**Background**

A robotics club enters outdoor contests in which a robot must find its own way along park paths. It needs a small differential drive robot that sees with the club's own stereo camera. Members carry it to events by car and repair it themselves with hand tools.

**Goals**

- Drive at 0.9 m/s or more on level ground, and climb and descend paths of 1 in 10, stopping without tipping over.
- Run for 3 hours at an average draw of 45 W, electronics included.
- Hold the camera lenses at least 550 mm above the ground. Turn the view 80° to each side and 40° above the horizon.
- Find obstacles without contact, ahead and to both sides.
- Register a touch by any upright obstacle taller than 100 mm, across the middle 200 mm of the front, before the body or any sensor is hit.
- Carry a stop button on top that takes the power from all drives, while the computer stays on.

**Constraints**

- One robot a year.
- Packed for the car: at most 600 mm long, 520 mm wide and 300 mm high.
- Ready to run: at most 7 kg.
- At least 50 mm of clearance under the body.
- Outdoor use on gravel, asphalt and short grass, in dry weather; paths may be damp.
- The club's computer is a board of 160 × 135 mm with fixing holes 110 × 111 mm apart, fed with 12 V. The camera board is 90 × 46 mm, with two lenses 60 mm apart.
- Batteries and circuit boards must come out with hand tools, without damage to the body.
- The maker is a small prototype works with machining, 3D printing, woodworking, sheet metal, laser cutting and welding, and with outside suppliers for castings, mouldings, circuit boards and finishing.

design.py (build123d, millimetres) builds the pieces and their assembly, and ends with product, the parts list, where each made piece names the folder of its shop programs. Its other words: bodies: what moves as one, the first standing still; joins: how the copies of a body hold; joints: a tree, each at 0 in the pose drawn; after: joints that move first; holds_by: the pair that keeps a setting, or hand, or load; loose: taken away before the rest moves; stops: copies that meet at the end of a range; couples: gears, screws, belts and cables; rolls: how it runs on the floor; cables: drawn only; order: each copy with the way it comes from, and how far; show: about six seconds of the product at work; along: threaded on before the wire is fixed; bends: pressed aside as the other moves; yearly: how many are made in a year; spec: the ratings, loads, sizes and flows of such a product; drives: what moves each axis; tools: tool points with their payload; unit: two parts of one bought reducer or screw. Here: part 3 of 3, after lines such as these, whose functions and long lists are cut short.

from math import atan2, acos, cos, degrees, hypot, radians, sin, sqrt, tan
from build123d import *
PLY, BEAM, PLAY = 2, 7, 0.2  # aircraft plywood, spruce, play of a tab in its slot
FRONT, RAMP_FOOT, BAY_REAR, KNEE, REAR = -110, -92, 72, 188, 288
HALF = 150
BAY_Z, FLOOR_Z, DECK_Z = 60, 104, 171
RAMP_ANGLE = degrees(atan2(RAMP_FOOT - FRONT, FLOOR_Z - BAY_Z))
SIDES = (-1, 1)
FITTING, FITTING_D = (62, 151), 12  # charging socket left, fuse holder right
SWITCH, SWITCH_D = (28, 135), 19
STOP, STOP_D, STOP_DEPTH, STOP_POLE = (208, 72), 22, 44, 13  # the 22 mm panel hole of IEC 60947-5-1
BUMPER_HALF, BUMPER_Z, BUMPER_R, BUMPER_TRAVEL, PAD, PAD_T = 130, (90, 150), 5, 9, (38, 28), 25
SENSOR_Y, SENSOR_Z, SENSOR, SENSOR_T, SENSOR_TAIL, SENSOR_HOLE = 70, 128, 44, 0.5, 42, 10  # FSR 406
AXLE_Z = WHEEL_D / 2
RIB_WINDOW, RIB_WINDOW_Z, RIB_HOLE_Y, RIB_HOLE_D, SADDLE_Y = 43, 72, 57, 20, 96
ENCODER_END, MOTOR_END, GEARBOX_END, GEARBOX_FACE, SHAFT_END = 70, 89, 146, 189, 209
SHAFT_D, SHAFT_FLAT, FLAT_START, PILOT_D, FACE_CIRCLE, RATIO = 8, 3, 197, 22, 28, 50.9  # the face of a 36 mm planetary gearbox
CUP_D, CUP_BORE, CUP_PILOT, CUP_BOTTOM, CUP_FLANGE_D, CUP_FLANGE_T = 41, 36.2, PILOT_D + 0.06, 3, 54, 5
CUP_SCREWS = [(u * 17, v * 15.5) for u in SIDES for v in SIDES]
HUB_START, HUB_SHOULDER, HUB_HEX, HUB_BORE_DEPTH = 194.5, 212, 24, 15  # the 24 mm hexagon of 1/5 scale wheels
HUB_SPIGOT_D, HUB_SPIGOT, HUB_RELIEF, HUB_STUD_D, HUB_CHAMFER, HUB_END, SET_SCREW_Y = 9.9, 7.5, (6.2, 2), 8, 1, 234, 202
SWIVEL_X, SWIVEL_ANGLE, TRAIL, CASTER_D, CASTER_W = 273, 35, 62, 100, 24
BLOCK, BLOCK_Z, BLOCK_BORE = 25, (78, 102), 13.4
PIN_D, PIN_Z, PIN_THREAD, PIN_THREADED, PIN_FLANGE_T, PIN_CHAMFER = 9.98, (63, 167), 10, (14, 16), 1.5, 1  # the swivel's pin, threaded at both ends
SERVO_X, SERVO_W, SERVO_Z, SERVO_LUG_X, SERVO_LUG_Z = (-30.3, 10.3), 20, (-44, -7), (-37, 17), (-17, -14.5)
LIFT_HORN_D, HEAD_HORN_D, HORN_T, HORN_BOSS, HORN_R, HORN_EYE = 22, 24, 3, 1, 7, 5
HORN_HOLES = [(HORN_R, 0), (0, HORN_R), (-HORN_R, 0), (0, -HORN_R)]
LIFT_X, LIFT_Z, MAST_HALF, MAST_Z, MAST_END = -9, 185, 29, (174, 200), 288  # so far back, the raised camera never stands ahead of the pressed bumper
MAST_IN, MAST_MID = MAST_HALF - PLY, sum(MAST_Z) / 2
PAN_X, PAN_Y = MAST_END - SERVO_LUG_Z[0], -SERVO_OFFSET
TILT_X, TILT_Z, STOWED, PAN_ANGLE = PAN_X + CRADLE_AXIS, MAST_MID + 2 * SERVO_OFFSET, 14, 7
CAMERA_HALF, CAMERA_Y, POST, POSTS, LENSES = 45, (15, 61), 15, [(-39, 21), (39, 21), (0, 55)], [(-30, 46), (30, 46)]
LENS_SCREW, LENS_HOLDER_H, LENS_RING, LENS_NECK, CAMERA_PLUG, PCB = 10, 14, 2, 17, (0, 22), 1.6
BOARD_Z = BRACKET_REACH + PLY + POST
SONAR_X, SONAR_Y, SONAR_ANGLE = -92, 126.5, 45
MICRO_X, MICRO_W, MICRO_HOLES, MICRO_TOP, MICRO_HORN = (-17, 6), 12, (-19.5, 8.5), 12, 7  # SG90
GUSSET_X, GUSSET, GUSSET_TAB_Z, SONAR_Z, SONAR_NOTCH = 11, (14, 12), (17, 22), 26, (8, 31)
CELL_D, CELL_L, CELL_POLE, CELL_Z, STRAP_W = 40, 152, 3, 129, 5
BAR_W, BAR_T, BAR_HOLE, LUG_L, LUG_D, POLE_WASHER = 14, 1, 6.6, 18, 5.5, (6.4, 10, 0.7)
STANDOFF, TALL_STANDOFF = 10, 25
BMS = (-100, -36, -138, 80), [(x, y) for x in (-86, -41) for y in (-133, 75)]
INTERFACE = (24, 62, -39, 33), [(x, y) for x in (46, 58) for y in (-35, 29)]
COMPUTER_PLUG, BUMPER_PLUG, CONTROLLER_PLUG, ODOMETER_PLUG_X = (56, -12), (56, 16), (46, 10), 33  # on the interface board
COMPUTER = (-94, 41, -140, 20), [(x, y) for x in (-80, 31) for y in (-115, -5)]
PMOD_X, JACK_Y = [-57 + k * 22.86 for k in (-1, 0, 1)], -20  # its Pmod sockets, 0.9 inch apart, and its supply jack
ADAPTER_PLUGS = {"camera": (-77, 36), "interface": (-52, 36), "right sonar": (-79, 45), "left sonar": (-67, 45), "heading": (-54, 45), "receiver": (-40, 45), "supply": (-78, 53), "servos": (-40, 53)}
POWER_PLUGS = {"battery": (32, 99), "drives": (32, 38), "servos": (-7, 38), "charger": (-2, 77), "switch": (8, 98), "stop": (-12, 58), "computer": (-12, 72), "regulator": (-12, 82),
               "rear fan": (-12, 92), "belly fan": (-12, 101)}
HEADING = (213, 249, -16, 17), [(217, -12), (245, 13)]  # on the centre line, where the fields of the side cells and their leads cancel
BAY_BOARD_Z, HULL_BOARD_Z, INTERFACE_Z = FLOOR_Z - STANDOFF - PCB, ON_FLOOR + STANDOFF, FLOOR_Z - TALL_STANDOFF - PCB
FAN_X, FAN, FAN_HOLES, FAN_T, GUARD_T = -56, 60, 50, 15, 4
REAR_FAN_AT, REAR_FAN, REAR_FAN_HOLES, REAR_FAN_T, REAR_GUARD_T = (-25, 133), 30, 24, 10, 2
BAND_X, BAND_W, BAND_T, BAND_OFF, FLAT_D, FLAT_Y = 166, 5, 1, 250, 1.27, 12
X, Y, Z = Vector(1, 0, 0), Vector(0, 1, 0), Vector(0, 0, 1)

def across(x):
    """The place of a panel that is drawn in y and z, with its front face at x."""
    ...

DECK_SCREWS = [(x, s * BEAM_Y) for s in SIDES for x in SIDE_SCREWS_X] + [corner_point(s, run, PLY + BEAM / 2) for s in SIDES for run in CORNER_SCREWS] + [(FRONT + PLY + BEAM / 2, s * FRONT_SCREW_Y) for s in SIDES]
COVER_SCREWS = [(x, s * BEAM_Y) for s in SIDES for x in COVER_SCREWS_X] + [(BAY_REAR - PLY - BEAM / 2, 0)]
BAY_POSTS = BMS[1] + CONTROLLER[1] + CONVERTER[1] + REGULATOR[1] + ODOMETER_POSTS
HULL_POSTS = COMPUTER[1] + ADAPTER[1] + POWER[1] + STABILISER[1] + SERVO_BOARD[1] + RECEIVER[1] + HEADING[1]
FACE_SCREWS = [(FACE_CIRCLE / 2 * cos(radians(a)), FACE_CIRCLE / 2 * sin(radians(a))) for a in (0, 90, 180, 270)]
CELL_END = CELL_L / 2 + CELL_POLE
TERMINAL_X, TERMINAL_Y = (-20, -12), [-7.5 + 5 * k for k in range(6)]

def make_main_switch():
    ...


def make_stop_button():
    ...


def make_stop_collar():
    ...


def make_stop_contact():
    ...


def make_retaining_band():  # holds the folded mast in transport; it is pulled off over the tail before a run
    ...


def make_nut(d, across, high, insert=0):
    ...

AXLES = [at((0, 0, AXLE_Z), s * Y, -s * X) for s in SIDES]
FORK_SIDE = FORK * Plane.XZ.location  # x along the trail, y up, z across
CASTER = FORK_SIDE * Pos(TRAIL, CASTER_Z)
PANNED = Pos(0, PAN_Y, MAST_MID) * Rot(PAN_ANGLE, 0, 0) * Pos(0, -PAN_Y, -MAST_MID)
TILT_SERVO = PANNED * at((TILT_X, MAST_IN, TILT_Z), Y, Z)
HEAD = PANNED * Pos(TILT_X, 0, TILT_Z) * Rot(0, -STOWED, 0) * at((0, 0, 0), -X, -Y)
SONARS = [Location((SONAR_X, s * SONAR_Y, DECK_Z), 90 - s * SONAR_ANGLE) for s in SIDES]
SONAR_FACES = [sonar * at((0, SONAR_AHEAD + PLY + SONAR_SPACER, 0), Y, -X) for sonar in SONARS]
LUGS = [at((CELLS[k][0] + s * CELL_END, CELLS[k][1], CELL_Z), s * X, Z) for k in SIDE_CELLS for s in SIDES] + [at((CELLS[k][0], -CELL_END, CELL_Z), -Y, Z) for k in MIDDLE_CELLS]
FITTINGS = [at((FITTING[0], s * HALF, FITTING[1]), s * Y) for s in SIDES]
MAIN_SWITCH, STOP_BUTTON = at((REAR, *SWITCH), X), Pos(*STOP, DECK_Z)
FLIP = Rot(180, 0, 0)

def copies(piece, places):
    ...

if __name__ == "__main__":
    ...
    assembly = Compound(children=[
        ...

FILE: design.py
        *copies(make_nut(FITTING_D, 14, 2.5), [fitting * Pos(0, 0, -PLY) * FLIP for fitting in FITTINGS]),  # Panel nut
        MAIN_SWITCH * make_main_switch(),  # Main switch-1
        MAIN_SWITCH * Pos(0, 0, -PLY) * FLIP * make_nut(SWITCH_D, 22, 3),  # Switch nut-1
        STOP_BUTTON * make_stop_button(),  # Stop button-1
        STOP_BUTTON * make_stop_collar(),  # Stop collar-1
        STOP_BUTTON * make_stop_contact(),  # Stop contact-1
        across(BAND_X) * make_retaining_band(),  # Retaining band-1
    ])


# ================================================================ product
def some(name, *numbers):
    return [f"{name}-{k}" for k in numbers]


def many(name, last, first=1):
    return some(name, *range(first, last + 1))


def one(*names, k=1):
    return [f"{name}-{k}" for name in names]


def made(name, material, finish, **more):
    return {name: {"folder": name.lower().replace(" ", "_"), "material": material, "finish": finish, **more}}


def bought(name, what, finish, material, grams, **more):
    return {name: {"bought": what, "finish": finish, "material": material, "grams": grams, **more}}


def thread(d, pitch, z0, z1, points=((0, 0),), male=False):
    return [{"male": male, "d": d, "pitch": pitch, "from": [x, y, z0], "to": [x, y, z1]} for x, y in points]


def put(names, way, travel=40):
    return {"put": [names] if isinstance(names, str) else names, "from": list(way), "travel": travel}


def fed(names, *moves):
    return {"put": [names] if isinstance(names, str) else names, "path": [list(move) for move in moves]}


def group(name, first, *steps):
    return {"group": name, "steps": [{"put": [first] if isinstance(first, str) else first}, *steps]}


def pole(k, way):
    """The steps that screw a lug, or an end of the bus bar, to a cell."""
    return [put(f"{name}-{k}", way) for name in ["Ring lug"] * (k <= len(LUGS)) + ["Pole washer", "Pole screw"]]


def axis_of(place, way=Z):
    return (place * Pos(way)).position - place.position


def point(place, x, y, z):
    return tuple((place * Pos(x, y, z)).position)


def lead(d, finish, *corners, flowing=False):
    """A cable along straight runs, bent round each corner (x, y, z) or (x, y, z, body)."""
    spots = [(Vector(*corner[:3]), corner[3] if len(corner) > 3 else "hull") for corner in corners]
    runs = [b[0] - a[0] for a, b in zip(spots, spots[1:])]
    through = [(spots[0][1], spots[0][0], runs[0])]
    for (spot, body), before, after in zip(spots[1:], runs, runs[1:]):
        angle = before.get_angle(after)
        reach = 0.45 * min(before.length, after.length) if flowing and angle < 45 else 3.3 * d * tan(radians(angle) / 2)
        through += [(body, spot - before.normalized() * reach, before), (body, spot + after.normalized() * reach, after)]
    through.append((spots[-1][1], spots[-1][0], runs[-1]))
    return {"d": d, "finish": finish, "through": [[body, list(spot), list(way.normalized())] for body, spot, way in through]}


PLYWOOD = ["Floor", "Deck", "Side wall", "Corner wall", "Rear wall", "Front wall", "Ramp", "Bay wall", "Bulkhead", "Caster bulkhead", "Caster shelf", "Caster pad", "Motor rib",
           "Motor saddle", "Belly cover", "Cell cradle", "Cell stop", "Bumper", "Lift base", "Lift servo plate", "Lift pivot plate", "Lift outer plate", "Lift cap", "Mast horn side", "Mast pivot side",
           "Mast top", "Mast bottom", "Mast rib", "Mast end", "Camera plate", "Sonar foot", "Sonar plate", "Sonar gusset"]
SPRUCE = ["Side beam", "Corner beam", "Front beam", "Deck beam", "Cross beam", "Bay beam", "Bay rear beam", "Cover ledge", "Servo block", "Bumper beam"]
STANDARD = {
    "WOOD 2x8": ["Deck screw", "Cover screw"],
    "ISO7380 M3x5": ["Lift horn screw, thread lock"],
    "ISO7380 M3x6": ["Cup screw, thread lock", "Upper floor screw", "Lower floor screw", "Bay board screw", "Interface screw", "Hull board screw"],
    "ISO7380 M3x8": ["Post screw", "Gearbox screw, thread lock", "Cheek screw, thread lock", "Holder screw", "Plate screw", "Bumper screw, thread lock", "Tilt servo screw, thread lock"],
    "ISO7045 M3x10": ["Lift servo screw, thread lock"], "ISO7045 M3x16": ["Pan servo screw, thread lock", "Lift pivot screw"], "ISO7045 M3x20": ["Rear fan screw, nylon patch"],
    "ISO7045 M2x6": ["Head horn screw"], "ISO4762 M3x12": ["Pivot screw"], "ISO10642 M3x25": ["Belly fan screw"],
    "ISO4762 M2x4": ["Foot screw"], "ISO4762 M2x6": ["Lens screw", "Micro screw"], "ISO4762 M2x8": ["Sonar screw"], "ISO4026 M4x8": ["Hub set screw, thread lock"],
    "ISO7380 M5x10": ["Axle screw, thread lock"], "ISO7380 M6x8": ["Pole screw"], "ISO7089 M10": ["Swivel washer"],
    "ISO4032 M2": ["Sonar nut"], "ISO10511 M3": ["Holder nut", "Pivot nut", "Plate nut", "Belly fan nut"],
    "ISO7040 M8": ["Wheel nut"], "ISO7040 M10": ["Swivel nut"],
    "BEARING 6800": ["Swivel inner ring", "Swivel outer ring"], "BEARING 608": ["Caster inner ring", "Caster outer ring"], "FOOT 10x3": ["Mast foot"],
}
GEARMOTOR = "PG36555 planetary gearbox 50.9:1 with brushed motor 12 V 6000 rpm 30 W, suppression capacitors and Hall encoder"
BUGGY_WHEEL, SKATE_WHEEL = "1/5 scale buggy wheel 170 x 60, ribbed, with beadlocks and 24 mm hexagon", "skate wheel 100 x 24"
LIFT_UNIT, HEAD_UNIT = "digital hobby servo 35 kg cm 6 V with potentiometer and metal gears", "hobby servo 10 kg cm 6 V with potentiometer and metal gears"
MICRO_UNIT, SONAR_UNIT = "SG90 micro servo 1.6 kg cm 6 V with potentiometer", "HC-SR04P sonar module 3.3 V with its 4-pin plug"
BMS_UNIT, DRIVER_UNIT = "4S LiFePO4 protection board 40 A with balancer and thermistor", "SDC2160 motor controller 2 x 20 A with encoder inputs"
STOP_UNIT, PIVOT_UNIT = "22 mm mounting collar with NC contact block 24 V 3 A", "flanged ball bearing F693ZZ 3 x 8 x 4"
AL, SHEET_AL = "aluminium 6061-T6", "aluminium 5052-H32"

PIECES = {name: {"bought": what, **({} if what.startswith(("BEARING", "FOOT")) else {"finish": "stainless steel"})} for what, names in STANDARD.items() for name in names}

for piece in [
    *[made(name, "plywood", "plywood") for name in PLYWOOD],
    *[made(name, "spruce", "spruce") for name in SPRUCE],
    made("Bumper pad", "foam", "black foam"),
    made("Motor cup", AL, "aluminium", threads=thread(3, 0.5, HALF, HALF + CUP_FLANGE_T, CUP_SCREWS)),
    made("Wheel hub", AL, "aluminium", threads=thread(HUB_STUD_D, 1.25, HUB_END, HUB_SHOULDER + HUB_SPIGOT + HUB_RELIEF[1], male=True)),
    *[made(name, AL, "aluminium") for name in ("Caster block", "Swivel tube", "Swivel spacer", "Swivel collar", "Bumper pin")],
    made("Caster axle", "stainless steel 303", "stainless steel"),
    made("Swivel pin", "stainless steel 303", "stainless steel",
         threads=[end for z, length, way in zip(PIN_Z, PIN_THREADED, (1, -1)) for end in thread(PIN_THREAD, 1.5, z, z + way * length, male=True)]),
    *[made(name, "stainless steel 304", "stainless steel") for name in ("Servo nut plate", "Fan nut plate", "Micro nut plate")],
    made("Caster cheek", SHEET_AL, "aluminium"),
    *[made(name, SHEET_AL, "black paint") for name in ("Tilt cradle", "Camera bracket")],
    made("Bus bar", "copper", "copper"),
    *[made(name, "FR4", "green") for name in ("Camera board", "Interface board", "Power board", "Adapter board")],
    bought("Gearbox", GEARMOTOR, "steel", "steel", 170, threads=thread(3, 0.5, GEARBOX_FACE, GEARBOX_FACE - 8, FACE_SCREWS)),
    bought("Motor", GEARMOTOR, "zinc steel", "steel", 140),
    bought("Encoder", GEARMOTOR, "black plastic", "ABS", 12),
    bought("Rotor", GEARMOTOR, "copper", "steel", 70),
    bought("Output shaft", GEARMOTOR, "steel", "steel", 58),
    bought("Rim", BUGGY_WHEEL, "black plastic", "PA6", 110),
    bought("Tyre", BUGGY_WHEEL, "black rubber", "rubber", 260),
    bought("Tyre foam", BUGGY_WHEEL, "grey foam", "foam", 25),
    bought("Bead ring", BUGGY_WHEEL, "#5c646a plastic", "PA6", 18),
    bought("Wheel washer", "large washer ISO 7093 8.4 x 24 x 2", "stainless steel", "stainless steel", 6),
    bought("Caster core", SKATE_WHEEL, "white plastic", "PA6", 30),
    bought("Caster tyre", SKATE_WHEEL, "#efe8cc plastic", "polyurethane", 100),
    bought("Speed ring", "skate speed ring 8 x 11 x 0.5", "stainless steel", "stainless steel", 0.2),
    bought("Skate spacer", "skate bearing spacer 8 x 11 x 10", "aluminium", "aluminium", 1.2),
    bought("Lift servo", LIFT_UNIT, "black plastic", "PA6", 62),
    bought("Lift horn", LIFT_UNIT, "aluminium", "aluminium", 8, threads=thread(3, 0.5, 0, -HORN_T, HORN_HOLES)),
    bought("Head servo", HEAD_UNIT, "black plastic", "PA6", 50),
    bought("Head horn", HEAD_UNIT, "white plastic", "acetal", 5, threads=thread(2, 0.4, 0, -HORN_T - HORN_BOSS, HORN_HOLES)),
    bought("Pivot inner ring", PIVOT_UNIT, "steel", "stainless steel", 0.3),
    bought("Pivot outer ring", PIVOT_UNIT, "steel", "stainless steel", 0.7),
    bought("Pivot spacer", "round spacer 3.1 x 4.5 x 2", "stainless steel", "stainless steel", 0.1),
    bought("Camera post", "nylon standoff M3 x 15", "white plastic", "PA6", 0.5, threads=thread(3, 0.5, 0, POST)),
    bought("Lens holder", "board lens holder M12 x 0.5", "black plastic", "PC", 2, threads=thread(12, 0.5, LENS_HOLDER_H, 4) + thread(2, 0.4, 0, 5.5, [(0, s * LENS_SCREW) for s in SIDES])),
    bought("Lens", "board lens 3.6 mm, M12 x 0.5", "black plastic", "aluminium", 6, threads=thread(12, 0.5, 7, LENS_NECK, male=True)),
    bought("Lens lock ring", "lock ring M12 x 0.5", "black paint", "aluminium", 0.3, threads=thread(12, 0.5, 0, LENS_RING)),
    bought("Sonar servo", MICRO_UNIT, "#1d3fb0 plastic", "PC", 8),
    bought("Sonar horn", MICRO_UNIT, "white plastic", "acetal", 1, threads=thread(2, 0.4, MICRO_TOP, MICRO_TOP - 2, [(s * MICRO_HORN, 0) for s in SIDES])),
    bought("Sonar board", SONAR_UNIT, "#1c4a94 plastic", "FR4", 4),
    bought("Sonar spacer", "nylon spacer 2.2 x 4 x 2", "white plastic", "PA6", 0.02),
    bought("Sonar transducer", SONAR_UNIT, "aluminium", "aluminium", 2),
    bought("Sonar plug", SONAR_UNIT, "black plastic", "PA6", 1),
    bought("Cell", "LiFePO4 cell 40152, 3.2 V 14.5 Ah, M6 poles", "#3d6fc0 plastic", "steel", 460, threads=thread(6, 1, CELL_END, CELL_END - 9) + thread(6, 1, -CELL_END, 9 - CELL_END)),
    bought("Cell strap", "releasable cable tie 5 mm", "black plastic", "PA6", 1, flexible=True),
    bought("Pole washer", "serrated safety washer 6.4 x 10 x 0.7", "stainless steel", "stainless steel", 0.3),
    bought("Ring lug", "crimp ring terminal M6, 2.5 mm2", "tin", "copper", 2),
    bought("Standoff", "anodised aluminium hexagon standoff M3 x 10", "black paint", "aluminium", 0.5, threads=thread(3, 0.5, 0, STANDOFF)),
    bought("Tall standoff", "anodised aluminium hexagon standoff M3 x 25", "black paint", "aluminium", 1.3, threads=thread(3, 0.5, 0, TALL_STANDOFF)),
    bought("Protection board", BMS_UNIT, "#d0402a plastic", "FR4", 85),
    bought("Heat spreader", BMS_UNIT, "aluminium", "aluminium", 25),
    bought("Shunt", BMS_UNIT, "tin", "copper", 6),
    bought("Motor controller", DRIVER_UNIT, "#1f7a4d plastic", "FR4", 45),
    bought("Terminal strip", DRIVER_UNIT, "#2a62c8 plastic", "PA6", 7),
    bought("Capacitor", DRIVER_UNIT, "aluminium", "aluminium", 4),
    bought("Servo converter", "step-down converter module 6 V 8 A", "#1f7a4d plastic", "FR4", 18),
    bought("Regulator", "step-down regulator module 5 V 2.5 A", "#1f5a4d plastic", "FR4", 5),
    bought("Stabiliser", "buck-boost converter module, 9 to 18 V in, 12 V 2 A out", "#1f7a4d plastic", "FR4", 12),
    bought("Odometer", "ADNS-3080 optical flow module 3.3 V with lens", "#202a24 plastic", "FR4", 15),
    bought("Computer", "ZedBoard Zynq-7020 computer board 12 V 6 W", "#1f7a4d plastic", "FR4", 170),
    bought("Servo board", "SSC-32 servo controller board, 32 channels, 6 V", "#1f7a4d plastic", "FR4", 35),
    bought("Satellite receiver", "u-blox GPS receiver module 5 V with patch antenna", "#1c4a94 plastic", "FR4", 16),
    bought("Heading unit", "attitude and heading module 5 V", "#a02020 plastic", "FR4", 15),
    bought("Force sensor", "FSR 406 force sensor 3.3 V, self-adhesive", "black plastic", "PET", 1.2),
    bought("Bumper washer", "large washer ISO 7093 3.2 x 9 x 0.8", "stainless steel", "stainless steel", 0.3),
    bought("Belly fan", "fan 60 x 15, 12 V 1.5 W", "black plastic", "PBT", 35),
    bought("Belly fan guard", "fan guard 60 mm", "#2c2c2e plastic", "ABS", 7),
    bought("Rear fan", "fan 30 x 10, 12 V 0.8 W", "black plastic", "PBT", 8),
    bought("Rear fan guard", "fan guard 30 mm", "black plastic", "ABS", 1),
    bought("Charging socket", "DC panel socket 5.5 x 2.5, M12, 15 V 5 A", "nickel", "brass", 7, threads=thread(FITTING_D, 1, 0, -10, male=True)),
    bought("Fuse holder", "panel fuse holder M12 with 5 A slow fuse 5 x 20", "black plastic", "PBT", 5, threads=thread(FITTING_D, 1, 0, -10, male=True)),
    bought("Panel nut", "panel nut M12 x 1", "nickel", "brass", 1.5, threads=thread(FITTING_D, 1, 0, 2.5)),
    bought("Main switch", "latching push switch 19 mm, 24 V 5 A", "black plastic", "PA6", 14, threads=thread(SWITCH_D, 1, 0, -12, male=True)),
    bought("Switch nut", "panel nut M19 x 1", "black plastic", "PA6", 1, threads=thread(SWITCH_D, 1, 0, 3)),
    bought("Stop button", "emergency stop button 22 mm, twist to release", "#d8222c plastic", "PA6", 18, threads=thread(STOP_D, 1.5, 0, -16, male=True)),
    bought("Stop collar", STOP_UNIT, "black plastic", "PA6", 14, threads=thread(STOP_D, 1.5, -PLY, -17)),
    bought("Stop contact", STOP_UNIT, "#17454a plastic", "PA6", 12),
    bought("Retaining band", "rubber band 5 x 1, knotted", "#d2b070 rubber", "rubber", 4, flexible=True),
]:
    PIECES.update(piece)

NAMED = {-1: "left", 1: "right"}
BODIES = {
    "hull": ["Floor-1"],
    "fork": one("Caster block", "Caster axle", "Skate spacer") + many("Cheek screw, thread lock", 6)
    + [copy for name in ("Swivel outer ring", "Caster cheek", "Axle screw, thread lock", "Speed ring", "Caster inner ring") for copy in many(name, 2)],
    "caster wheel": one("Caster core", "Caster tyre") + many("Caster outer ring", 2),
    "mast": one("Lift horn", "Mast horn side", "Mast pivot side", "Mast top", "Mast bottom", "Mast end", "Mast foot", "Pivot outer ring", "Head servo")
    + many("Mast rib", 2) + many("Servo block", 2) + many("Lift horn screw, thread lock", 4) + many("Pan servo screw, thread lock", 4) + many("Servo nut plate", 4, 3),
    "pan": one("Head horn", "Tilt cradle", "Pivot screw") + one("Head servo", "Pivot inner ring", "Pivot spacer", "Pivot nut", k=2)
    + many("Head horn screw", 4) + many("Tilt servo screw, thread lock", 4) + many("Servo nut plate", 6, 5),
    "camera": one("Camera bracket", "Camera plate", "Camera board") + one("Head horn", "Pivot outer ring", k=2) + many("Head horn screw", 8, 5) + many("Plate screw", 4) + many("Plate nut", 4)
    + many("Camera post", 3) + many("Post screw", 6) + many("Lens holder", 2) + many("Lens", 2) + many("Lens lock ring", 2) + many("Lens screw", 4),
    "bumper": ["Bumper-1"] + many("Bumper beam", 2) + many("Bumper pad", 2) + many("Bumper pin", 4) + many("Bumper washer", 4) + many("Bumper screw, thread lock", 8),
    "band": ["Retaining band-1"],
}
for k, s in enumerate(SIDES, 1):
    BODIES[f"{NAMED[s]} wheel"] = one("Output shaft", "Wheel hub", "Hub set screw, thread lock", "Rim", "Tyre", "Tyre foam", "Wheel washer", "Wheel nut", k=k) + some("Bead ring", 2 * k - 1, 2 * k)
    BODIES[f"{NAMED[s]} rotor"] = [f"Rotor-{k}"]
    BODIES[f"{NAMED[s]} sonar"] = one("Sonar horn", "Sonar foot", "Sonar plate", "Sonar board", "Sonar plug", k=k) + [
        copy for name in ("Foot screw", "Sonar gusset", "Sonar transducer", "Sonar spacer", "Sonar screw", "Sonar nut") for copy in some(name, 2 * k - 1, 2 * k)]

GLUED = {
    "Floor-1": one("Front wall", "Rear wall", "Bay wall", "Caster bulkhead", "Caster pad") + many("Side wall", 2) + many("Corner wall", 2) + many("Bulkhead", 2) + many("Motor rib", 2)
    + many("Cell cradle", 4) + many("Cell stop", 8),
    **{f"Side wall-{k}": one("Front wall", "Ramp", "Bay wall") + one("Side beam", "Bay beam", k=k) + many("Bulkhead", 2) + many("Motor rib", 2) for k in (1, 2)},
    **{f"Corner wall-{k}": [f"Corner beam-{k}"] for k in (1, 2)},
    **{f"Motor rib-{k}": many("Motor saddle", 4) for k in (1, 2)},
    "Caster shelf-1": one("Caster bulkhead", "Rear wall"),
    "Front wall-1": ["Front beam-1"] + many("Force sensor", 2),
    "Bumper-1": many("Bumper beam", 2) + many("Bumper pad", 2),
    "Deck-1": ["Deck beam-1"] + many("Cross beam", 2), "Bay wall-1": ["Bay rear beam-1"], "Ramp-1": many("Cover ledge", 2),
    **{name: many("Lift servo plate", 2) + ["Lift pivot plate-1"] for name in one("Lift base", "Lift cap")},
    **{name: one("Mast top", "Mast bottom", "Mast end") + many("Mast rib", 2) + [f"Servo block-{k}"] for k, name in enumerate(one("Mast horn side", "Mast pivot side"), 1)},
    "Lift outer plate-1": ["Lift base-1"], "Mast foot-1": ["Mast bottom-1"], "Pivot outer ring-1": ["Mast pivot side-1"],
    **{f"Sonar plate-{k}": [f"Sonar foot-{k}"] + some("Sonar gusset", 2 * k - 1, 2 * k) for k in (1, 2)},
}
JOINS = [[a, b, "glue"] for a, others in GLUED.items() for b in others]
JOINS += [[f"Swivel outer ring-{k}", "Caster block-1", "press"] for k in (1, 2)] + [[f"Caster outer ring-{k}", "Caster core-1", "press"] for k in (1, 2)]
JOINS += [["Pivot outer ring-2", "Camera bracket-1", "press"], ["Shunt-1", "Protection board-1", "solder"]]
JOINS += [[copy, "Motor controller-1", "solder"] for copy in many("Capacitor", 2) + ["Terminal strip-1"]]
JOINS += [[copy, "Protection board-1", "glue"] for copy in many("Heat spreader", 2)]  # sold fastened to the board over thermal pads
JOINS += [[f"Cell strap-{k + 1}", f"Cell-{k // 2 + 1}", "tie"] for k in range(8)] + [[f"Cell strap-{k + 1}", "Floor-1", "tie"] for k in range(8)]

UP, DOWN, CROSS, AHEAD, TILT_AXIS = Z, -Z, axis_of(FORK_SIDE), axis_of(HEAD), axis_of(TILT_SERVO)
RAMP_IN = Vector(cos(radians(RAMP_ANGLE)), 0, sin(radians(RAMP_ANGLE)))
BAY_N, HULL_N, BMS_SWING = len(BAY_POSTS), len(HULL_POSTS), 30  # the protection board goes in aslant, past the ledges
ORDER = [
    {"put": ["Floor-1"]}, put(many("Lower floor screw", HULL_N), DOWN), put(many("Standoff", BAY_N + HULL_N, BAY_N + 1), UP),
    put(many("Bulkhead", 2) + ["Caster bulkhead-1"] + many("Cell cradle", 4) + many("Cell stop", 8), UP), put("Caster pad-1", UP, 70), put("Swivel tube-1", UP, 70), put("Caster shelf-1", X),
    group("motor frame", "Motor rib-1", put(some("Motor saddle", 1, 3), X), put(some("Motor saddle", 2, 4), X), put("Motor rib-2", X)), put("@motor frame", DOWN), put("Bay wall-1", DOWN),
]
for k, s in enumerate(SIDES, 1):
    ORDER += [group(f"{NAMED[s]} side", f"Side wall-{k}", put(f"Motor cup-{k}", s * Y), put(many("Cup screw, thread lock", 4 * k, 4 * k - 3), -s * Y)), put(f"@{NAMED[s]} side", s * Y),
              put(f"Corner wall-{k}", (X + s * Y).normalized()), put([f"Side beam-{k}", f"Corner beam-{k}"], UP), put(f"Bay beam-{k}", DOWN)]
ORDER += [put("Rear wall-1", X), put("Front wall-1", -X), put("Ramp-1", -RAMP_IN), put("Front beam-1", UP), put("Bay rear beam-1", DOWN), fed(many("Cover ledge", 2), 5 * X, 30 * DOWN),
          put(many("Force sensor", 2), -X), group("bumper", "Bumper-1", put(many("Bumper beam", 2) + many("Bumper pad", 2) + many("Bumper pin", 4), X), put(many("Bumper screw, thread lock", 4), -X)),
          put("@bumper", -X), put(many("Bumper washer", 4), X, 10), put(many("Bumper screw, thread lock", 8, 5), X, 15)]
for k, s in enumerate(SIDES, 1):
    ORDER += [fed(one("Gearbox", "Motor", "Encoder", "Rotor", "Output shaft", k=k), -s * Y * (SHAFT_END - SADDLE_Y + 2), 60 * DOWN), put(many("Gearbox screw, thread lock", 4 * k, 4 * k - 3), s * Y),
              put(f"Wheel hub-{k}", s * Y), put(f"Hub set screw, thread lock-{k}", axis_of(AXLES[k - 1], Y))]
ORDER += [  # caster: the lower nut is tightened with the pin's shank in soft jaws, and then holds the pin while the upper one is drawn snug
    group("swivel", "Caster block-1", put(one("Swivel inner ring", "Swivel outer ring"), UP), put("Swivel spacer-1", DOWN), put(one("Swivel inner ring", "Swivel outer ring", k=2), DOWN),
          put("Swivel pin-1", UP, 50), put("Swivel collar-1", DOWN), put("Swivel nut-1", DOWN)),
    put("@swivel", DOWN, 70), put("Swivel washer-1", UP), put("Swivel nut-2", UP), put("Caster cheek-1", CROSS), put(many("Cheek screw, thread lock", 3), CROSS),
    group("skate wheel", one("Caster core", "Caster tyre"), put(one("Caster inner ring", "Caster outer ring"), CROSS), put("Skate spacer-1", -CROSS),
          put(one("Caster inner ring", "Caster outer ring", k=2), -CROSS), put("Caster axle-1", CROSS), put("Speed ring-1", CROSS), put("Speed ring-2", -CROSS)),
    put("@skate wheel", DOWN, 60), put("Axle screw, thread lock-1", CROSS), put("Caster cheek-2", -CROSS), put(many("Cheek screw, thread lock", 6, 4) + ["Axle screw, thread lock-2"], -CROSS),
]
ORDER += [  # boards, switches and cells
    put(many("Upper floor screw", BAY_N + 4), UP, 80), put(many("Standoff", BAY_N), DOWN, 60),
    fed(one("Motor controller", "Terminal strip") + many("Capacitor", 2), -62 * X, 50 * DOWN),
    {**put(one("Protection board", "Shunt") + many("Heat spreader", 2), X.rotate(Axis.Y, BMS_SWING), 90),
     "turn": {"at": [BMS[0][0], 0, BAY_BOARD_Z - 5], "axis": [0, 1, 0], "angle": BMS_SWING}},
    put(one("Servo converter", "Regulator") + many("Odometer", 2), DOWN, 50), put(many("Bay board screw", BAY_N), DOWN, 50),
    put(many("Tall standoff", 4), DOWN, 50), put("Interface board-1", DOWN), put(many("Interface screw", 4), DOWN),
    put("Rear fan-1", UP, 70), put("Fan nut plate-1", UP, 70), put("Rear fan guard-1", X), put(many("Rear fan screw, nylon patch", 4), X),
    put("Main switch-1", X), fed("Switch nut-1", -22 * X, 50 * UP),
    group("right cell", "Cell-1", *pole(1, -X), *pole(2, X)), put("@right cell", UP, 70),
    group("left cell", "Cell-2", *pole(3, -X), *pole(4, X)), put("@left cell", UP, 70),
    group("middle cells", "Cell-3", put("Bus bar-1", Y), *pole(7, Y), put("Cell-4", -Y), *pole(8, Y), *pole(5, -Y), *pole(6, -Y)),
    put("@middle cells", UP, 70), {"put": many("Cell strap", 8), "in_place": "tied"},
    group("computer", "Computer-1", put("Adapter board-1", Y, 15)), put("@computer", UP, 70),
    put(one("Power board", "Stabiliser", "Satellite receiver", "Heading unit"), UP, 70), fed("Servo board-1", 20 * UP, 2 * X, 50 * UP),
    put(many("Hull board screw", HULL_N), UP, 70),
    put("Charging socket-1", -Y), put("Fuse holder-1", Y), fed("Panel nut-1", 17 * Y, 40 * UP), fed("Panel nut-2", -23 * Y, 40 * UP),
]
ORDER += [  # the deck gets its mast and head first; all their leads are plugged in with the deck lying beside the open hull
    group("deck", "Deck-1", put(["Deck beam-1"] + many("Cross beam", 2), DOWN), put("Stop button-1", UP, 50), put(one("Stop collar", "Stop contact"), DOWN, 50),
          put("Lift base-1", UP), put(many("Holder screw", 4), UP), put(many("Holder nut", 4), DOWN), put("Lift servo plate-1", UP), put("Lift servo plate-2", UP),
          put("Lift pivot plate-1", UP), put(one("Lift servo", "Lift horn"), -Y, 60), put(many("Servo nut plate", 2), UP), put(many("Lift servo screw, thread lock", 4), -Y),
          *[put(one("Sonar servo", "Sonar horn", k=k), UP) for k in (1, 2)], put(many("Micro nut plate", 2), DOWN), put(many("Micro screw", 4), UP),
          group("mast", "Mast bottom-1", put(many("Mast rib", 2), UP), put("Mast top-1", UP),
                group("mast tip", "Mast end-1", put(many("Servo block", 2), X), put(one("Head servo", "Head horn"), X, 50), put(many("Servo nut plate", 4, 3), -X),
                      put(many("Pan servo screw, thread lock", 4), X)),
                put("@mast tip", X), put("Mast horn side-1", -Y), put("Mast pivot side-1", Y), put("Mast foot-1", DOWN)),
          put("@mast", UP), put(many("Lift horn screw, thread lock", 4), -Y), put(one("Pivot inner ring", "Pivot outer ring"), Y), put("Lift outer plate-1", UP),
          put(some("Pivot spacer", 1, 3) + ["Pivot nut-1"], UP), put("Lift pivot screw-1", Y), put("Lift cap-1", UP),
          put("Tilt cradle-1", X), put(many("Head horn screw", 4), X), put(one("Head servo", "Head horn", k=2), X), put(many("Servo nut plate", 6, 5), X),
          put(many("Tilt servo screw, thread lock", 4), -TILT_AXIS),
          group("camera", "Camera plate-1", put("Camera bracket-1", -AHEAD), put(many("Plate screw", 4), -AHEAD), put(many("Plate nut", 4), AHEAD), put(many("Camera post", 3), AHEAD),
                put(many("Post screw", 3), -AHEAD),
                group("optics", "Camera board-1", put(many("Lens holder", 2), AHEAD), put(many("Lens screw", 4), -AHEAD),
                      *[step for k in (1, 2) for step in (group(f"lens {k}", f"Lens-{k}", put(f"Lens lock ring-{k}", -AHEAD)), put(f"@lens {k}", AHEAD))]),
                put("@optics", AHEAD), put(many("Post screw", 6, 4), AHEAD)),
          put("@camera", axis_of(PANNED), 60), put(many("Head horn screw", 8, 5), TILT_AXIS), put(one("Pivot inner ring", "Pivot outer ring", k=2), -TILT_AXIS),
          put(["Pivot spacer-2", "Pivot nut-2"], X), put("Pivot screw-1", -TILT_AXIS)),
    put("@deck", UP, 60), put(many("Deck screw", len(DECK_SCREWS)), UP),
]
for k, s in enumerate(SIDES, 1):
    ahead, pair = axis_of(SONARS[k - 1], Y), (2 * k - 1, 2 * k)
    ORDER += [group(f"{NAMED[s]} sonar", one("Sonar board", "Sonar plug", k=k) + some("Sonar transducer", *pair), put(some("Sonar screw", *pair), ahead),
                    put(some("Sonar spacer", *pair), -ahead), put(f"Sonar plate-{k}", -ahead), put(some("Sonar nut", *pair), -ahead), put(f"Sonar foot-{k}", -ahead), put(some("Sonar gusset", *pair), -ahead)),
              put(f"@{NAMED[s]} sonar", UP), put(some("Foot screw", *pair), UP),
              put(one("Rim", "Tyre", "Tyre foam", k=k) + some("Bead ring", *pair), s * Y, 80), put(f"Wheel washer-{k}", s * Y), put(f"Wheel nut-{k}", s * Y)]
ORDER += [group("cover", "Belly cover-1", put("Belly fan guard-1", DOWN), put(many("Belly fan screw", 4), DOWN), put("Belly fan-1", UP), put(many("Belly fan nut", 4), UP)),
          put("@cover", DOWN), put(many("Cover screw", len(COVER_SCREWS)), DOWN), {"put": ["Retaining band-1"], "in_place": "tied"}]

RED, BLACK, ORANGE, WHITE, GREEN = "#c8281e plastic", "black plastic", "#e07820 plastic", "#f4f4f0 plastic", "#1f8a6a plastic"
PAD_Z, POLE_X, POLE_Z, PLUG_Z, ON_BOARDS = BAY_BOARD_Z - 1, TERMINAL_X[0], 87, INTERFACE_Z + PCB + 6, HULL_BOARD_Z + PCB
SOCKET_Z, HEADER_Z, XT60_Z, XT60_HALF, VH_HALF = ON_BOARDS + 6, ON_BOARDS + 9, ON_BOARDS + 10, 3.6, 2
OVER_CELLS, HEAVY_Z, SLACK_Z, WIRE_Z = 153, 157, 160, 85  # the levels of the leads in the hull, and of the heavy ones in the bay
SERVO_LEAD = 2.6  # three cores
RIGHT_FRONT, PACK_PLUS, LEFT_FRONT, PACK_MINUS, MIDDLE_MINUS, MIDDLE_PLUS = [point(lug, LUG_L, 0, LUG_D / 2) for lug in LUGS]


def over(spot, z):
    return spot[0], spot[1], z


def into(x, y, z, level):
    """The last two corners of a lead that comes along that level and turns into a socket."""
    return (x, y, level), (x, y, z)


def out_of(plug, level, z=SOCKET_Z, shift=0):
    """The first two corners of a lead that rises from a plug to that level."""
    return (plug[0] + shift, plug[1], z), (plug[0] + shift, plug[1], level)


def flat_cable(shift):
    """One strand of the camera's flat cable; the fold in the hull lets the deck be laid aside, the one in the mast pays out as the head turns."""
    x, y = ADAPTER_PLUGS["camera"]
    way = [(x, y, SOCKET_Z, 1, 0), (x, y, 140, 1, 0), (x, -50, 140, 1, 0), (x, -50, 149, 1, 0), (x, 88, 149, 1, 0), (-77, 90, 164, 0, 1), (-77, 90, 182, 0, 1), (14, 86, 182, 0, 1),
           (38, 78, 177, 0.6, 0.8), (53, 56, 177, 1, 0.3), (53, 40, 188, 1, 0)]
    on_mast = [(53, 12, 188, 1, 0.4), (78, -12, 179, 0.3, 1), (158, -12, 179, 0, 1), (158, -12, 191.5, 0, 1), (88, -12, 191.5, 0, 1), (88, -12, 204.5, 0, 1),
               (105, -2, 212, 0, 1), (122, 8, 214, 0, 1), (146, FLAT_Y, 201.2, 0, 1), (205, FLAT_Y, 201.2, 0, 1)]
    return lead(FLAT_D, WHITE, *[(x + shift * u, y + shift * v, z) for x, y, z, u, v in way], *[(x + shift * u, y + shift * v, z, "mast") for x, y, z, u, v in on_mast],
                *[(*point(HEAD, CAMERA_PLUG[0] - shift, CAMERA_PLUG[1], BOARD_Z + PCB + ahead), "camera") for ahead in (22, 6)], flowing=True)


def sonar_lead(k, s, shift, finish):
    """One of a sonar's four wires, with its service loop in the hull."""
    loop = [(*point(SONAR_FACES[k], s * shift, SONAR_Z + up, -behind), f"{NAMED[s]} sonar") for up, behind in ((23, 1.3), (28, 1.3), (28, 10.5), (-4, 24))]
    plug, turn = ADAPTER_PLUGS[f"{NAMED[s]} sonar"], -60 if s > 0 else -136
    way = [(-85, s * 104, 176), (-82, s * 86, 175), (-82, s * 86, 154), (plug[0], turn, 154), (plug[0], turn, 145), *into(*plug, SOCKET_Z, 145)]
    return lead(1.2, finish, *loop, *[(x + shift, y, z) for x, y, z in way], flowing=True)


def from_servo_board(k):
    """The first corners of a servo's lead: its service loop under the deck."""
    return *out_of((-70 + 5 * k, 71), SLACK_Z, HEADER_Z), (20 - 3 * k, 50 + 3 * k, SLACK_Z), (20 - 3 * k, 102 - 3 * k, SLACK_Z)


# Supply rails. The minus of the pack goes through the protection board (40 A), its plus to the power board:
#   12.8 V, 3.5 A at cruise, 22 A at most: 25 A fuse, 2.5 mm2 wire. From there:
#     behind the relay (30 A): the motor controller with both drive motors (8 A each at most), and over a 7.5 A fuse and 1 mm2 the servo converter (4.2 A);
#     over a 3 A fuse and the main switch (2 A in all, 0.25 mm2): stabiliser, regulator, the stop button with the relay's coil, and over a 0.5 A resettable fuse both fans;
#     over the 5 A panel fuse, 1 mm2: the charging socket.
#   12 V, 2 A:    stabiliser to the computer's jack.
#   6 V, 8 A:     servo converter to the servo board; one three-core lead each to the lift, pan, tilt and two sonar servos, which hold their own potentiometers.
#   5 V, 2.5 A:   regulator to the adapter board; over its 1.1 A resettable fuse to the heading unit, receiver, camera board, interface board and the servo board's logic.
#   3.3 V:        made on the camera board for its two sensors, on the interface board for the odometers, the bumper's dividers and the
#                 motor controller's RS-232 driver, and on the computer for the sonars. Only 3.3 V and signals of that level reach its Pmod sockets.
# The stop button drops the relay, and so takes the power from all seven drives; the computer stays on. There are no brakes.
# The encoders go to the motor controller, whose ramps are set to 2 m/s2: with the mast up, the caster lifts at 4.9.
# Its current limit stays below the 1.2 N m at each wheel that lifts the caster.
# All leads to the deck have a service loop. Servo, encoder, data and small supply leads have two to eleven cores each, and are drawn as one round cable
CABLES = [
    # the pack: both ends come back over their own cells, so that the heading unit sees no open loop
    lead(3, RED, PACK_PLUS, over(PACK_PLUS, HEAVY_Z), (190, 116, HEAVY_Z), (45, 116, HEAVY_Z), *reversed(out_of(POWER_PLUGS["battery"], HEAVY_Z, XT60_Z, -XT60_HALF))),
    lead(3, BLACK, RIGHT_FRONT, over(RIGHT_FRONT, HEAVY_Z), (70, 80, HEAVY_Z), (70, -55, HEAVY_Z), (MIDDLE_PLUS[0], -55, HEAVY_Z), over(MIDDLE_PLUS, HEAVY_Z), MIDDLE_PLUS),
    lead(3, BLACK, LEFT_FRONT, over(LEFT_FRONT, HEAVY_Z), (66, -60, HEAVY_Z), (MIDDLE_MINUS[0], -60, HEAVY_Z), over(MIDDLE_MINUS, HEAVY_Z), MIDDLE_MINUS),
    lead(3, BLACK, PACK_MINUS, over(PACK_MINUS, HEAVY_Z), (190, -116, HEAVY_Z), (36, -116, HEAVY_Z), (36, -57, HEAVY_Z), (56, -57, HEAVY_Z), (56, -57, WIRE_Z), (-32, -57, WIRE_Z), (-32, -125, 81),
         *into(-62, -125, PAD_Z, 81)),
    lead(3, BLACK, *out_of(POWER_PLUGS["battery"], 153, XT60_Z, XT60_HALF), (53, 76.8, 153), (53, 76.8, WIRE_Z), (38, 55, WIRE_Z), (-15, 55, WIRE_Z), (-35, 55, 81.4), *into(-85, 63, PAD_Z, 81.4)),
    # balance taps
    *[lead(1.2, WHITE, *start, (48 + 2 * k, -62, 142), (48 + 2 * k, -62, 87 + 1.3 * k), (-27, -62, 87 + 1.3 * k), (-27, -99 - 3 * k, 81), *into(-41, -99 - 3 * k, BAY_BOARD_Z - 6, 81))
      for k, start in enumerate([[LEFT_FRONT, over(LEFT_FRONT, OVER_CELLS), (46, -80, OVER_CELLS)], [(123, CELL_END + 0.5, CELL_Z + BAR_W / 2), (123, CELL_END + 0.5, 151), (123, -50, 151), (66, -50, 151)],
                                 [MIDDLE_PLUS, over(MIDDLE_PLUS, OVER_CELLS), (MIDDLE_PLUS[0], -52, OVER_CELLS), (68, -52, OVER_CELLS)],
                                 [*out_of(POWER_PLUGS["battery"], 140, XT60_Z, -XT60_HALF), (44, 50, 140), (44, -40, 142)]])],
    # charging socket and its fuse, main switch, stop button
    lead(2, RED, *out_of(POWER_PLUGS["charger"], FITTING[1], HEADER_Z, VH_HALF), (0, 131, FITTING[1]), (FITTING[0] - 4.5, 131, FITTING[1])),
    lead(2, RED, (62, 126, OVER_CELLS), (62, 112, OVER_CELLS), (70, 84, OVER_CELLS), (70, 60, 140), (70, -60, 140), (70, -84, OVER_CELLS), (62, -112, OVER_CELLS), (62, -132, OVER_CELLS)),
    lead(2, BLACK, (FITTING[0] - 4, -135, FITTING[1]), (36, -135, FITTING[1]), (36, -61, FITTING[1]), (60, -61, FITTING[1]), (60, -61, 81), (-37, -61, 81), (-37, -40, 78.3), (-37, 70, 78.3),
         *into(-68, 70, PAD_Z, 82)),
    lead(2.4, RED, *out_of(POWER_PLUGS["switch"], OVER_CELLS), (45, 40, OVER_CELLS), (200, 40, OVER_CELLS), (236, *SWITCH), (REAR - 22, *SWITCH)),
    *[lead(1.2, finish, *reversed(into(STOP[0] + s * STOP_POLE, STOP[1], DECK_Z - STOP_DEPTH + 2, 121 - n)), (188 + n, 60, 121 - n), (188 + n, -30, 121 - n), (176 + n, -30, 121 - n), (176 + n, 60 + n, 121 - n),
           (176 + n, 60 + n, OVER_CELLS), *into(POWER_PLUGS["stop"][0], POWER_PLUGS["stop"][1] + 5 * n, SOCKET_Z, OVER_CELLS)) for s, n, finish in ((-1, -0.7, RED), (1, 0.7, BLACK))],
    # motor controller, motors, encoders
    *[lead(3, finish, *out_of(POWER_PLUGS["drives"], 146, XT60_Z, s * XT60_HALF), (*riser, 146), (*riser, WIRE_Z), (bend, lane, WIRE_Z), (x, lane, WIRE_Z), (x, TERMINAL_Y[pole], WIRE_Z),
           (POLE_X, TERMINAL_Y[pole], POLE_Z)) for s, finish, riser, bend, lane, x, pole in ((-1, RED, (46, 82), 33, 62, -46, 2), (1, BLACK, (49.5, 79.4), 35.5, 58.5, -41, 3))],
    *[lead(2, finish, (POLE_X, TERMINAL_Y[pole], POLE_Z), (x, TERMINAL_Y[pole], POLE_Z), (x, s * y, 88), (x + 21, s * y, 88), (x + 21, s * ENCODER_END, 88))
      for s, poles in ((-1, (0, 1)), (1, (5, 4))) for pole, finish, x, y in zip(poles, (RED, BLACK), (-27, -30), (51, 54))],
    *[lead(3, BLACK, (12, s * ENCODER_END, 76), *into(12, y, BAY_BOARD_Z - 6, 76)) for s, y in ((-1, -25), (1, 35))],
    # converters, computer, fans
    *[lead(2, finish, *out_of(POWER_PLUGS["servos"], 146, HEADER_Z, s * VH_HALF), (-84 + 2 * s, 121, 146), (-84 + 2 * s, 121, 79), (-36 + 2 * s, 113 + 2 * s, 79), (-36 + 2 * s, 94 - 2 * s, 87),
           (-45, 94 - 2 * s, 87)) for s, finish in zip(SIDES, (BLACK, RED))],
    *[lead(2, finish, (-88, y, 87), (x, y, 87), (*riser, 87), (*riser, level), *into(-95, y - 5, HEADER_Z, level)) for finish, x, y, riser, level in
      ((RED, -97, 105, (-92, 122), 140), (BLACK, -99, 101, (-93.5, 127), 144))],
    lead(2.4, BLACK, *out_of(POWER_PLUGS["regulator"], 140), (-77, 127, 140), (-77, 127, 80), *into(-45, 125, BAY_BOARD_Z, 80)),
    lead(2.4, RED, (-66, 130, 90), (-81, 130, 90), (-81, 130, 136), *reversed(out_of(ADAPTER_PLUGS["supply"], 136))),
    lead(2.4, BLACK, *out_of(POWER_PLUGS["computer"], 148), *into(-14, 134, HEADER_Z, 148)),
    lead(2.4, BLACK, *out_of((14, 125), 143, HEADER_Z), (14, 10, 143), (62, JACK_Y, 143), (62, JACK_Y, SOCKET_Z), (COMPUTER[0][1], JACK_Y, SOCKET_Z)),
    lead(1.6, RED, (-63, FAN / 2, 69), (-63, 100, 69), (-51, 100, 69), (-51, 45, 69), (-39, 45, 69), (-39, 133, 69), (-86, 133, 69), (-86, 133, 143),
         *reversed(out_of(POWER_PLUGS["belly fan"], 143))),  # long enough to lay the cover aside
    lead(1.6, RED, (REAR - PLY - REAR_FAN_T, *REAR_FAN_AT), (240, *REAR_FAN_AT), (200, -34, OVER_CELLS), (60, -34, OVER_CELLS), (4, 10, 156), *reversed(out_of(POWER_PLUGS["rear fan"], 156))),
    # interface board, odometers, bumper, navigation
    lead(1.8, BLACK, (34, 10, 90.5), *into(*CONTROLLER_PLUG, PLUG_Z, 91.8)),
    *[lead(3, BLACK, (40.5, s * 121.5, 88), (40.5, s * 100, 88), (ODOMETER_PLUG_X, s * 70, 81.5), (ODOMETER_PLUG_X, y, 81.5)) for s, y in zip(SIDES, INTERFACE[0][2:])],
    lead(3, BLACK, (*COMPUTER_PLUG, PLUG_Z), (*COMPUTER_PLUG, 96), (51, -27, 96), (51, -50, 96), (51, -50, 138), *reversed(out_of(ADAPTER_PLUGS["interface"], 138))),
    *[lead(1.2, BLACK, (FRONT - SENSOR_T / 2, s * (SENSOR_Y - SENSOR_TAIL), SENSOR_Z), (-99, s * (SENSOR_Y - SENSOR_TAIL), SENSOR_Z), (-90, s - 35, 133), (46, s - 54, 133), (46, s - 54, 100),
           (51 + s, -41, 100), (51 + s, 14 + s, 100), *into(BUMPER_PLUG[0], BUMPER_PLUG[1] + s, PLUG_Z, 93)) for s in SIDES],
    lead(2, BLACK, (HEADING[0][0], 2, 121), (200, 2, 121), (200, 26, OVER_CELLS), (-20, 26, OVER_CELLS), *reversed(out_of(ADAPTER_PLUGS["heading"], OVER_CELLS))),
    lead(2, BLACK, *out_of((182.5, -54), OVER_CELLS, ON_BOARDS + 5), (182.5, -28, OVER_CELLS), (30, -28, OVER_CELLS), (-20, 14, 149), *reversed(out_of(ADAPTER_PLUGS["receiver"], 149))),
    lead(2, BLACK, *out_of((-31, 91), 136, HEADER_Z), *reversed(out_of(ADAPTER_PLUGS["servos"], 136))),
    # servos, sonars, camera
    lead(SERVO_LEAD, ORANGE, *from_servo_board(0), (-60, 102, SLACK_Z), (SONAR_X, 99, 158), (SONAR_X, SONAR_Y + MICRO_X[0], 158)),
    lead(SERVO_LEAD, BLACK, *from_servo_board(1), (-66, 99, SLACK_Z), (-83, 94, SLACK_Z), (-83, 93, 182), (-88, 62, 182), (-32, 44, 186), (-32, 12, LIFT_Z), (LIFT_X - SERVO_X[1], 12, LIFT_Z)),
    lead(SERVO_LEAD, BLACK, *from_servo_board(2), (-74, 93, SLACK_Z), (-74, 93, 179), (-14, 60, 173), (2, 38, 173), (45, 42, 184, "mast"), (45, 17, 184, "mast"), (230, 17, 184, "mast"),
         (245, PAN_Y, MAST_MID, "mast"), (PAN_X + SERVO_Z[0], PAN_Y, MAST_MID, "mast")),
    lead(SERVO_LEAD, ORANGE, *from_servo_board(3), (-73, 88, SLACK_Z), (-73, 88, 179), (-11, 60, 173), (4, 41, 173), (48, 45, 184, "mast"), (48, 14, 184, "mast"),
         *[(*spot, "mast") for spot in ((170, 14, 184), (192, -20, 184), (214, 13, 184), (238, -14, 188), (254, -13, 203))],
         (297, -13, 203, "mast"), *[(*point(TILT_SERVO, x, y, -39), "pan") for x, y in ((20.5, -19), (20.5, 0), (SERVO_X[1], 0))]),
    lead(SERVO_LEAD, ORANGE, *from_servo_board(4), (-30, 86, 157), (-30, -97, 157), (SONAR_X, -97, 158), (SONAR_X, -SONAR_Y - MICRO_X[0], 158)),
    *[sonar_lead(k, s, 1.2 * n - 1.8, finish) for k, s in enumerate(SIDES) for n, finish in enumerate((RED, GREEN, RED, BLACK))],
    *[flat_cable(k * FLAT_D) for k in (-2.5, -1.5, -0.5, 0.5, 1.5, 2.5)],
]

UNTIED = {"band": BAND_OFF}
IN_BANDS_WAY = (one("Stop button", "Swivel pin", "Tilt cradle", "Camera bracket") + one("Head servo", "Head horn", "Pivot outer ring", k=2) + some("Cell strap", 2, 4)
                + many("Lower floor screw", HULL_N, HULL_N - 3))
RAISED = {**UNTIED, "lift": 90, "tilt": 90 + STOWED}
product = {
    "name": "ARBot plywood differential drive outdoor robot",
    "yearly": 1,
    "pieces": PIECES,
    "bodies": BODIES,
    "joins": JOINS,

    # the servos are run within their ranges by the controller; upright, the mast is past centre and its weight keeps it on its stop
    "joints": [
        *[{"name": f"{NAMED[s]} {part}", "type": "hinge", "on": "hull", "moves": f"{NAMED[s]} {part}", "at": [0, s * y, AXLE_Z], "axis": [0, -1, 0]}
          for s in SIDES for part, y in (("wheel", GEARBOX_FACE - 6), ("rotor", GEARBOX_END - 2))],
        {"name": "swivel", "type": "hinge", "on": "hull", "moves": "fork", "at": [SWIVEL_X, 0, sum(BLOCK_Z) / 2], "axis": [0, 0, 1]},
        {"name": "caster wheel", "type": "hinge", "on": "fork", "moves": "caster wheel", "at": list(CASTER.position), "axis": list(CROSS)},
        {"name": "lift", "type": "hinge", "on": "hull", "moves": "mast", "at": [LIFT_X, 0, LIFT_Z], "axis": [0, -1, 0], "range": [0, 90], "after": UNTIED},
        {"name": "pan", "type": "hinge", "on": "mast", "moves": "pan", "at": [PAN_X, PAN_Y, MAST_MID], "axis": [1, 0, 0], "range": [-90 - PAN_ANGLE, 90 - PAN_ANGLE], "after": RAISED},
        {"name": "tilt", "type": "hinge", "on": "pan", "moves": "camera", "at": list(HEAD.position), "axis": list(TILT_AXIS), "range": [0, 150]},
        *[{"name": f"{NAMED[s]} sonar", "type": "hinge", "on": "hull", "moves": f"{NAMED[s]} sonar", "at": [SONAR_X, s * SONAR_Y, DECK_Z + 8], "axis": [0, 0, s],
           "range": [SONAR_ANGLE - 90, SONAR_ANGLE + 90]} for s in SIDES],
        {"name": "bumper", "type": "slide", "on": "hull", "moves": "bumper", "at": [FRONT, 0, SENSOR_Z], "axis": [1, 0, 0], "range": [0, BUMPER_TRAVEL], "holds_by": "load"},
        {"name": "band", "type": "slide", "on": "hull", "moves": "band", "at": [BAND_X, 0, DECK_Z], "axis": [1, 0, 0], "range": [0, BAND_OFF], "loose": True},
    ],
    "stops": [{"joint": "lift", "at": 0, "between": ["Mast foot-1", "Deck-1"]}, {"joint": "lift", "at": 90, "between": ["Mast pivot side-1", "Lift base-1"]},
              {"joint": "bumper", "at": 0, "between": ["Bumper washer-1", "Front wall-1"]}, {"joint": "bumper", "at": BUMPER_TRAVEL, "between": ["Bumper pin-1", "Front wall-1"]}],
    # the pads yield to the bumper; the rubber band is stretched over what stands in its way as it is pulled off the tail
    "bends": [[f"Bumper pad-{k}", copy] for k in (1, 2) for copy in (f"Force sensor-{k}", "Front wall-1")] + [["Retaining band-1", copy] for copy in IN_BANDS_WAY],
    "couples": [{"follows": f"{NAMED[s]} rotor", "drive": f"{NAMED[s]} wheel", "ratio": RATIO, "between": one("Rotor", "Output shaft", k=k), "unit": True} for k, s in enumerate(SIDES, 1)],
    "drives": [
        *[{"joint": f"{NAMED[s]} wheel", "by": one("Motor", "Rotor", k=k), "rated": 1.5, "peak": 5, "speed": 707} for k, s in enumerate(SIDES, 1)],
        {"joint": "lift", "by": one("Lift servo", "Lift horn"), "rated": 1.1, "peak": 3.4, "speed": 60},
        *[{"joint": joint, "by": one("Head servo", "Head horn", k=k), "rated": 0.35, "peak": 0.98, "speed": 300} for k, joint in enumerate(("pan", "tilt"), 1)],
        *[{"joint": f"{NAMED[s]} sonar", "by": one("Sonar servo", "Sonar horn", k=k), "rated": 0.05, "peak": 0.15, "speed": 500} for k, s in enumerate(SIDES, 1)],
    ],
    "tools": [{"on": "Camera board-1", "at": list(point(HEAD, 0, LENSES[0][1], BOARD_Z + PCB)), "payload_kg": 0}],
    "rolls": {"along": [-1, 0, 0], "wheels": [["left wheel", "Tyre-1"], ["right wheel", "Tyre-2"], ["caster wheel", "Caster tyre-1"]]},
    "cables": CABLES,
    "order": ORDER,
    "show": [
        {"move": UNTIED, "seconds": 0.6},
        {"move": {"lift": 90, "tilt": 90 + STOWED, "swivel": -SWIVEL_ANGLE}, "seconds": 1.8},
        {"move": {"roll": 300, "pan": 60, "left sonar": SONAR_ANGLE + 30, "right sonar": -30}, "seconds": 1.4},
        {"move": {"roll": 600, "pan": -60, "tilt": 80, "left sonar": -30, "right sonar": SONAR_ANGLE + 30}, "seconds": 1.6},
        {"move": {"roll": 800, "pan": -PAN_ANGLE, "tilt": 90 + STOWED, "left sonar": SONAR_ANGLE, "right sonar": SONAR_ANGLE}, "seconds": 1.2},
    ],
    "spec": {"grams": 5800, "volts": 12.8, "watts": 45, "run_hours": 3, "use": "outdoor"},
}
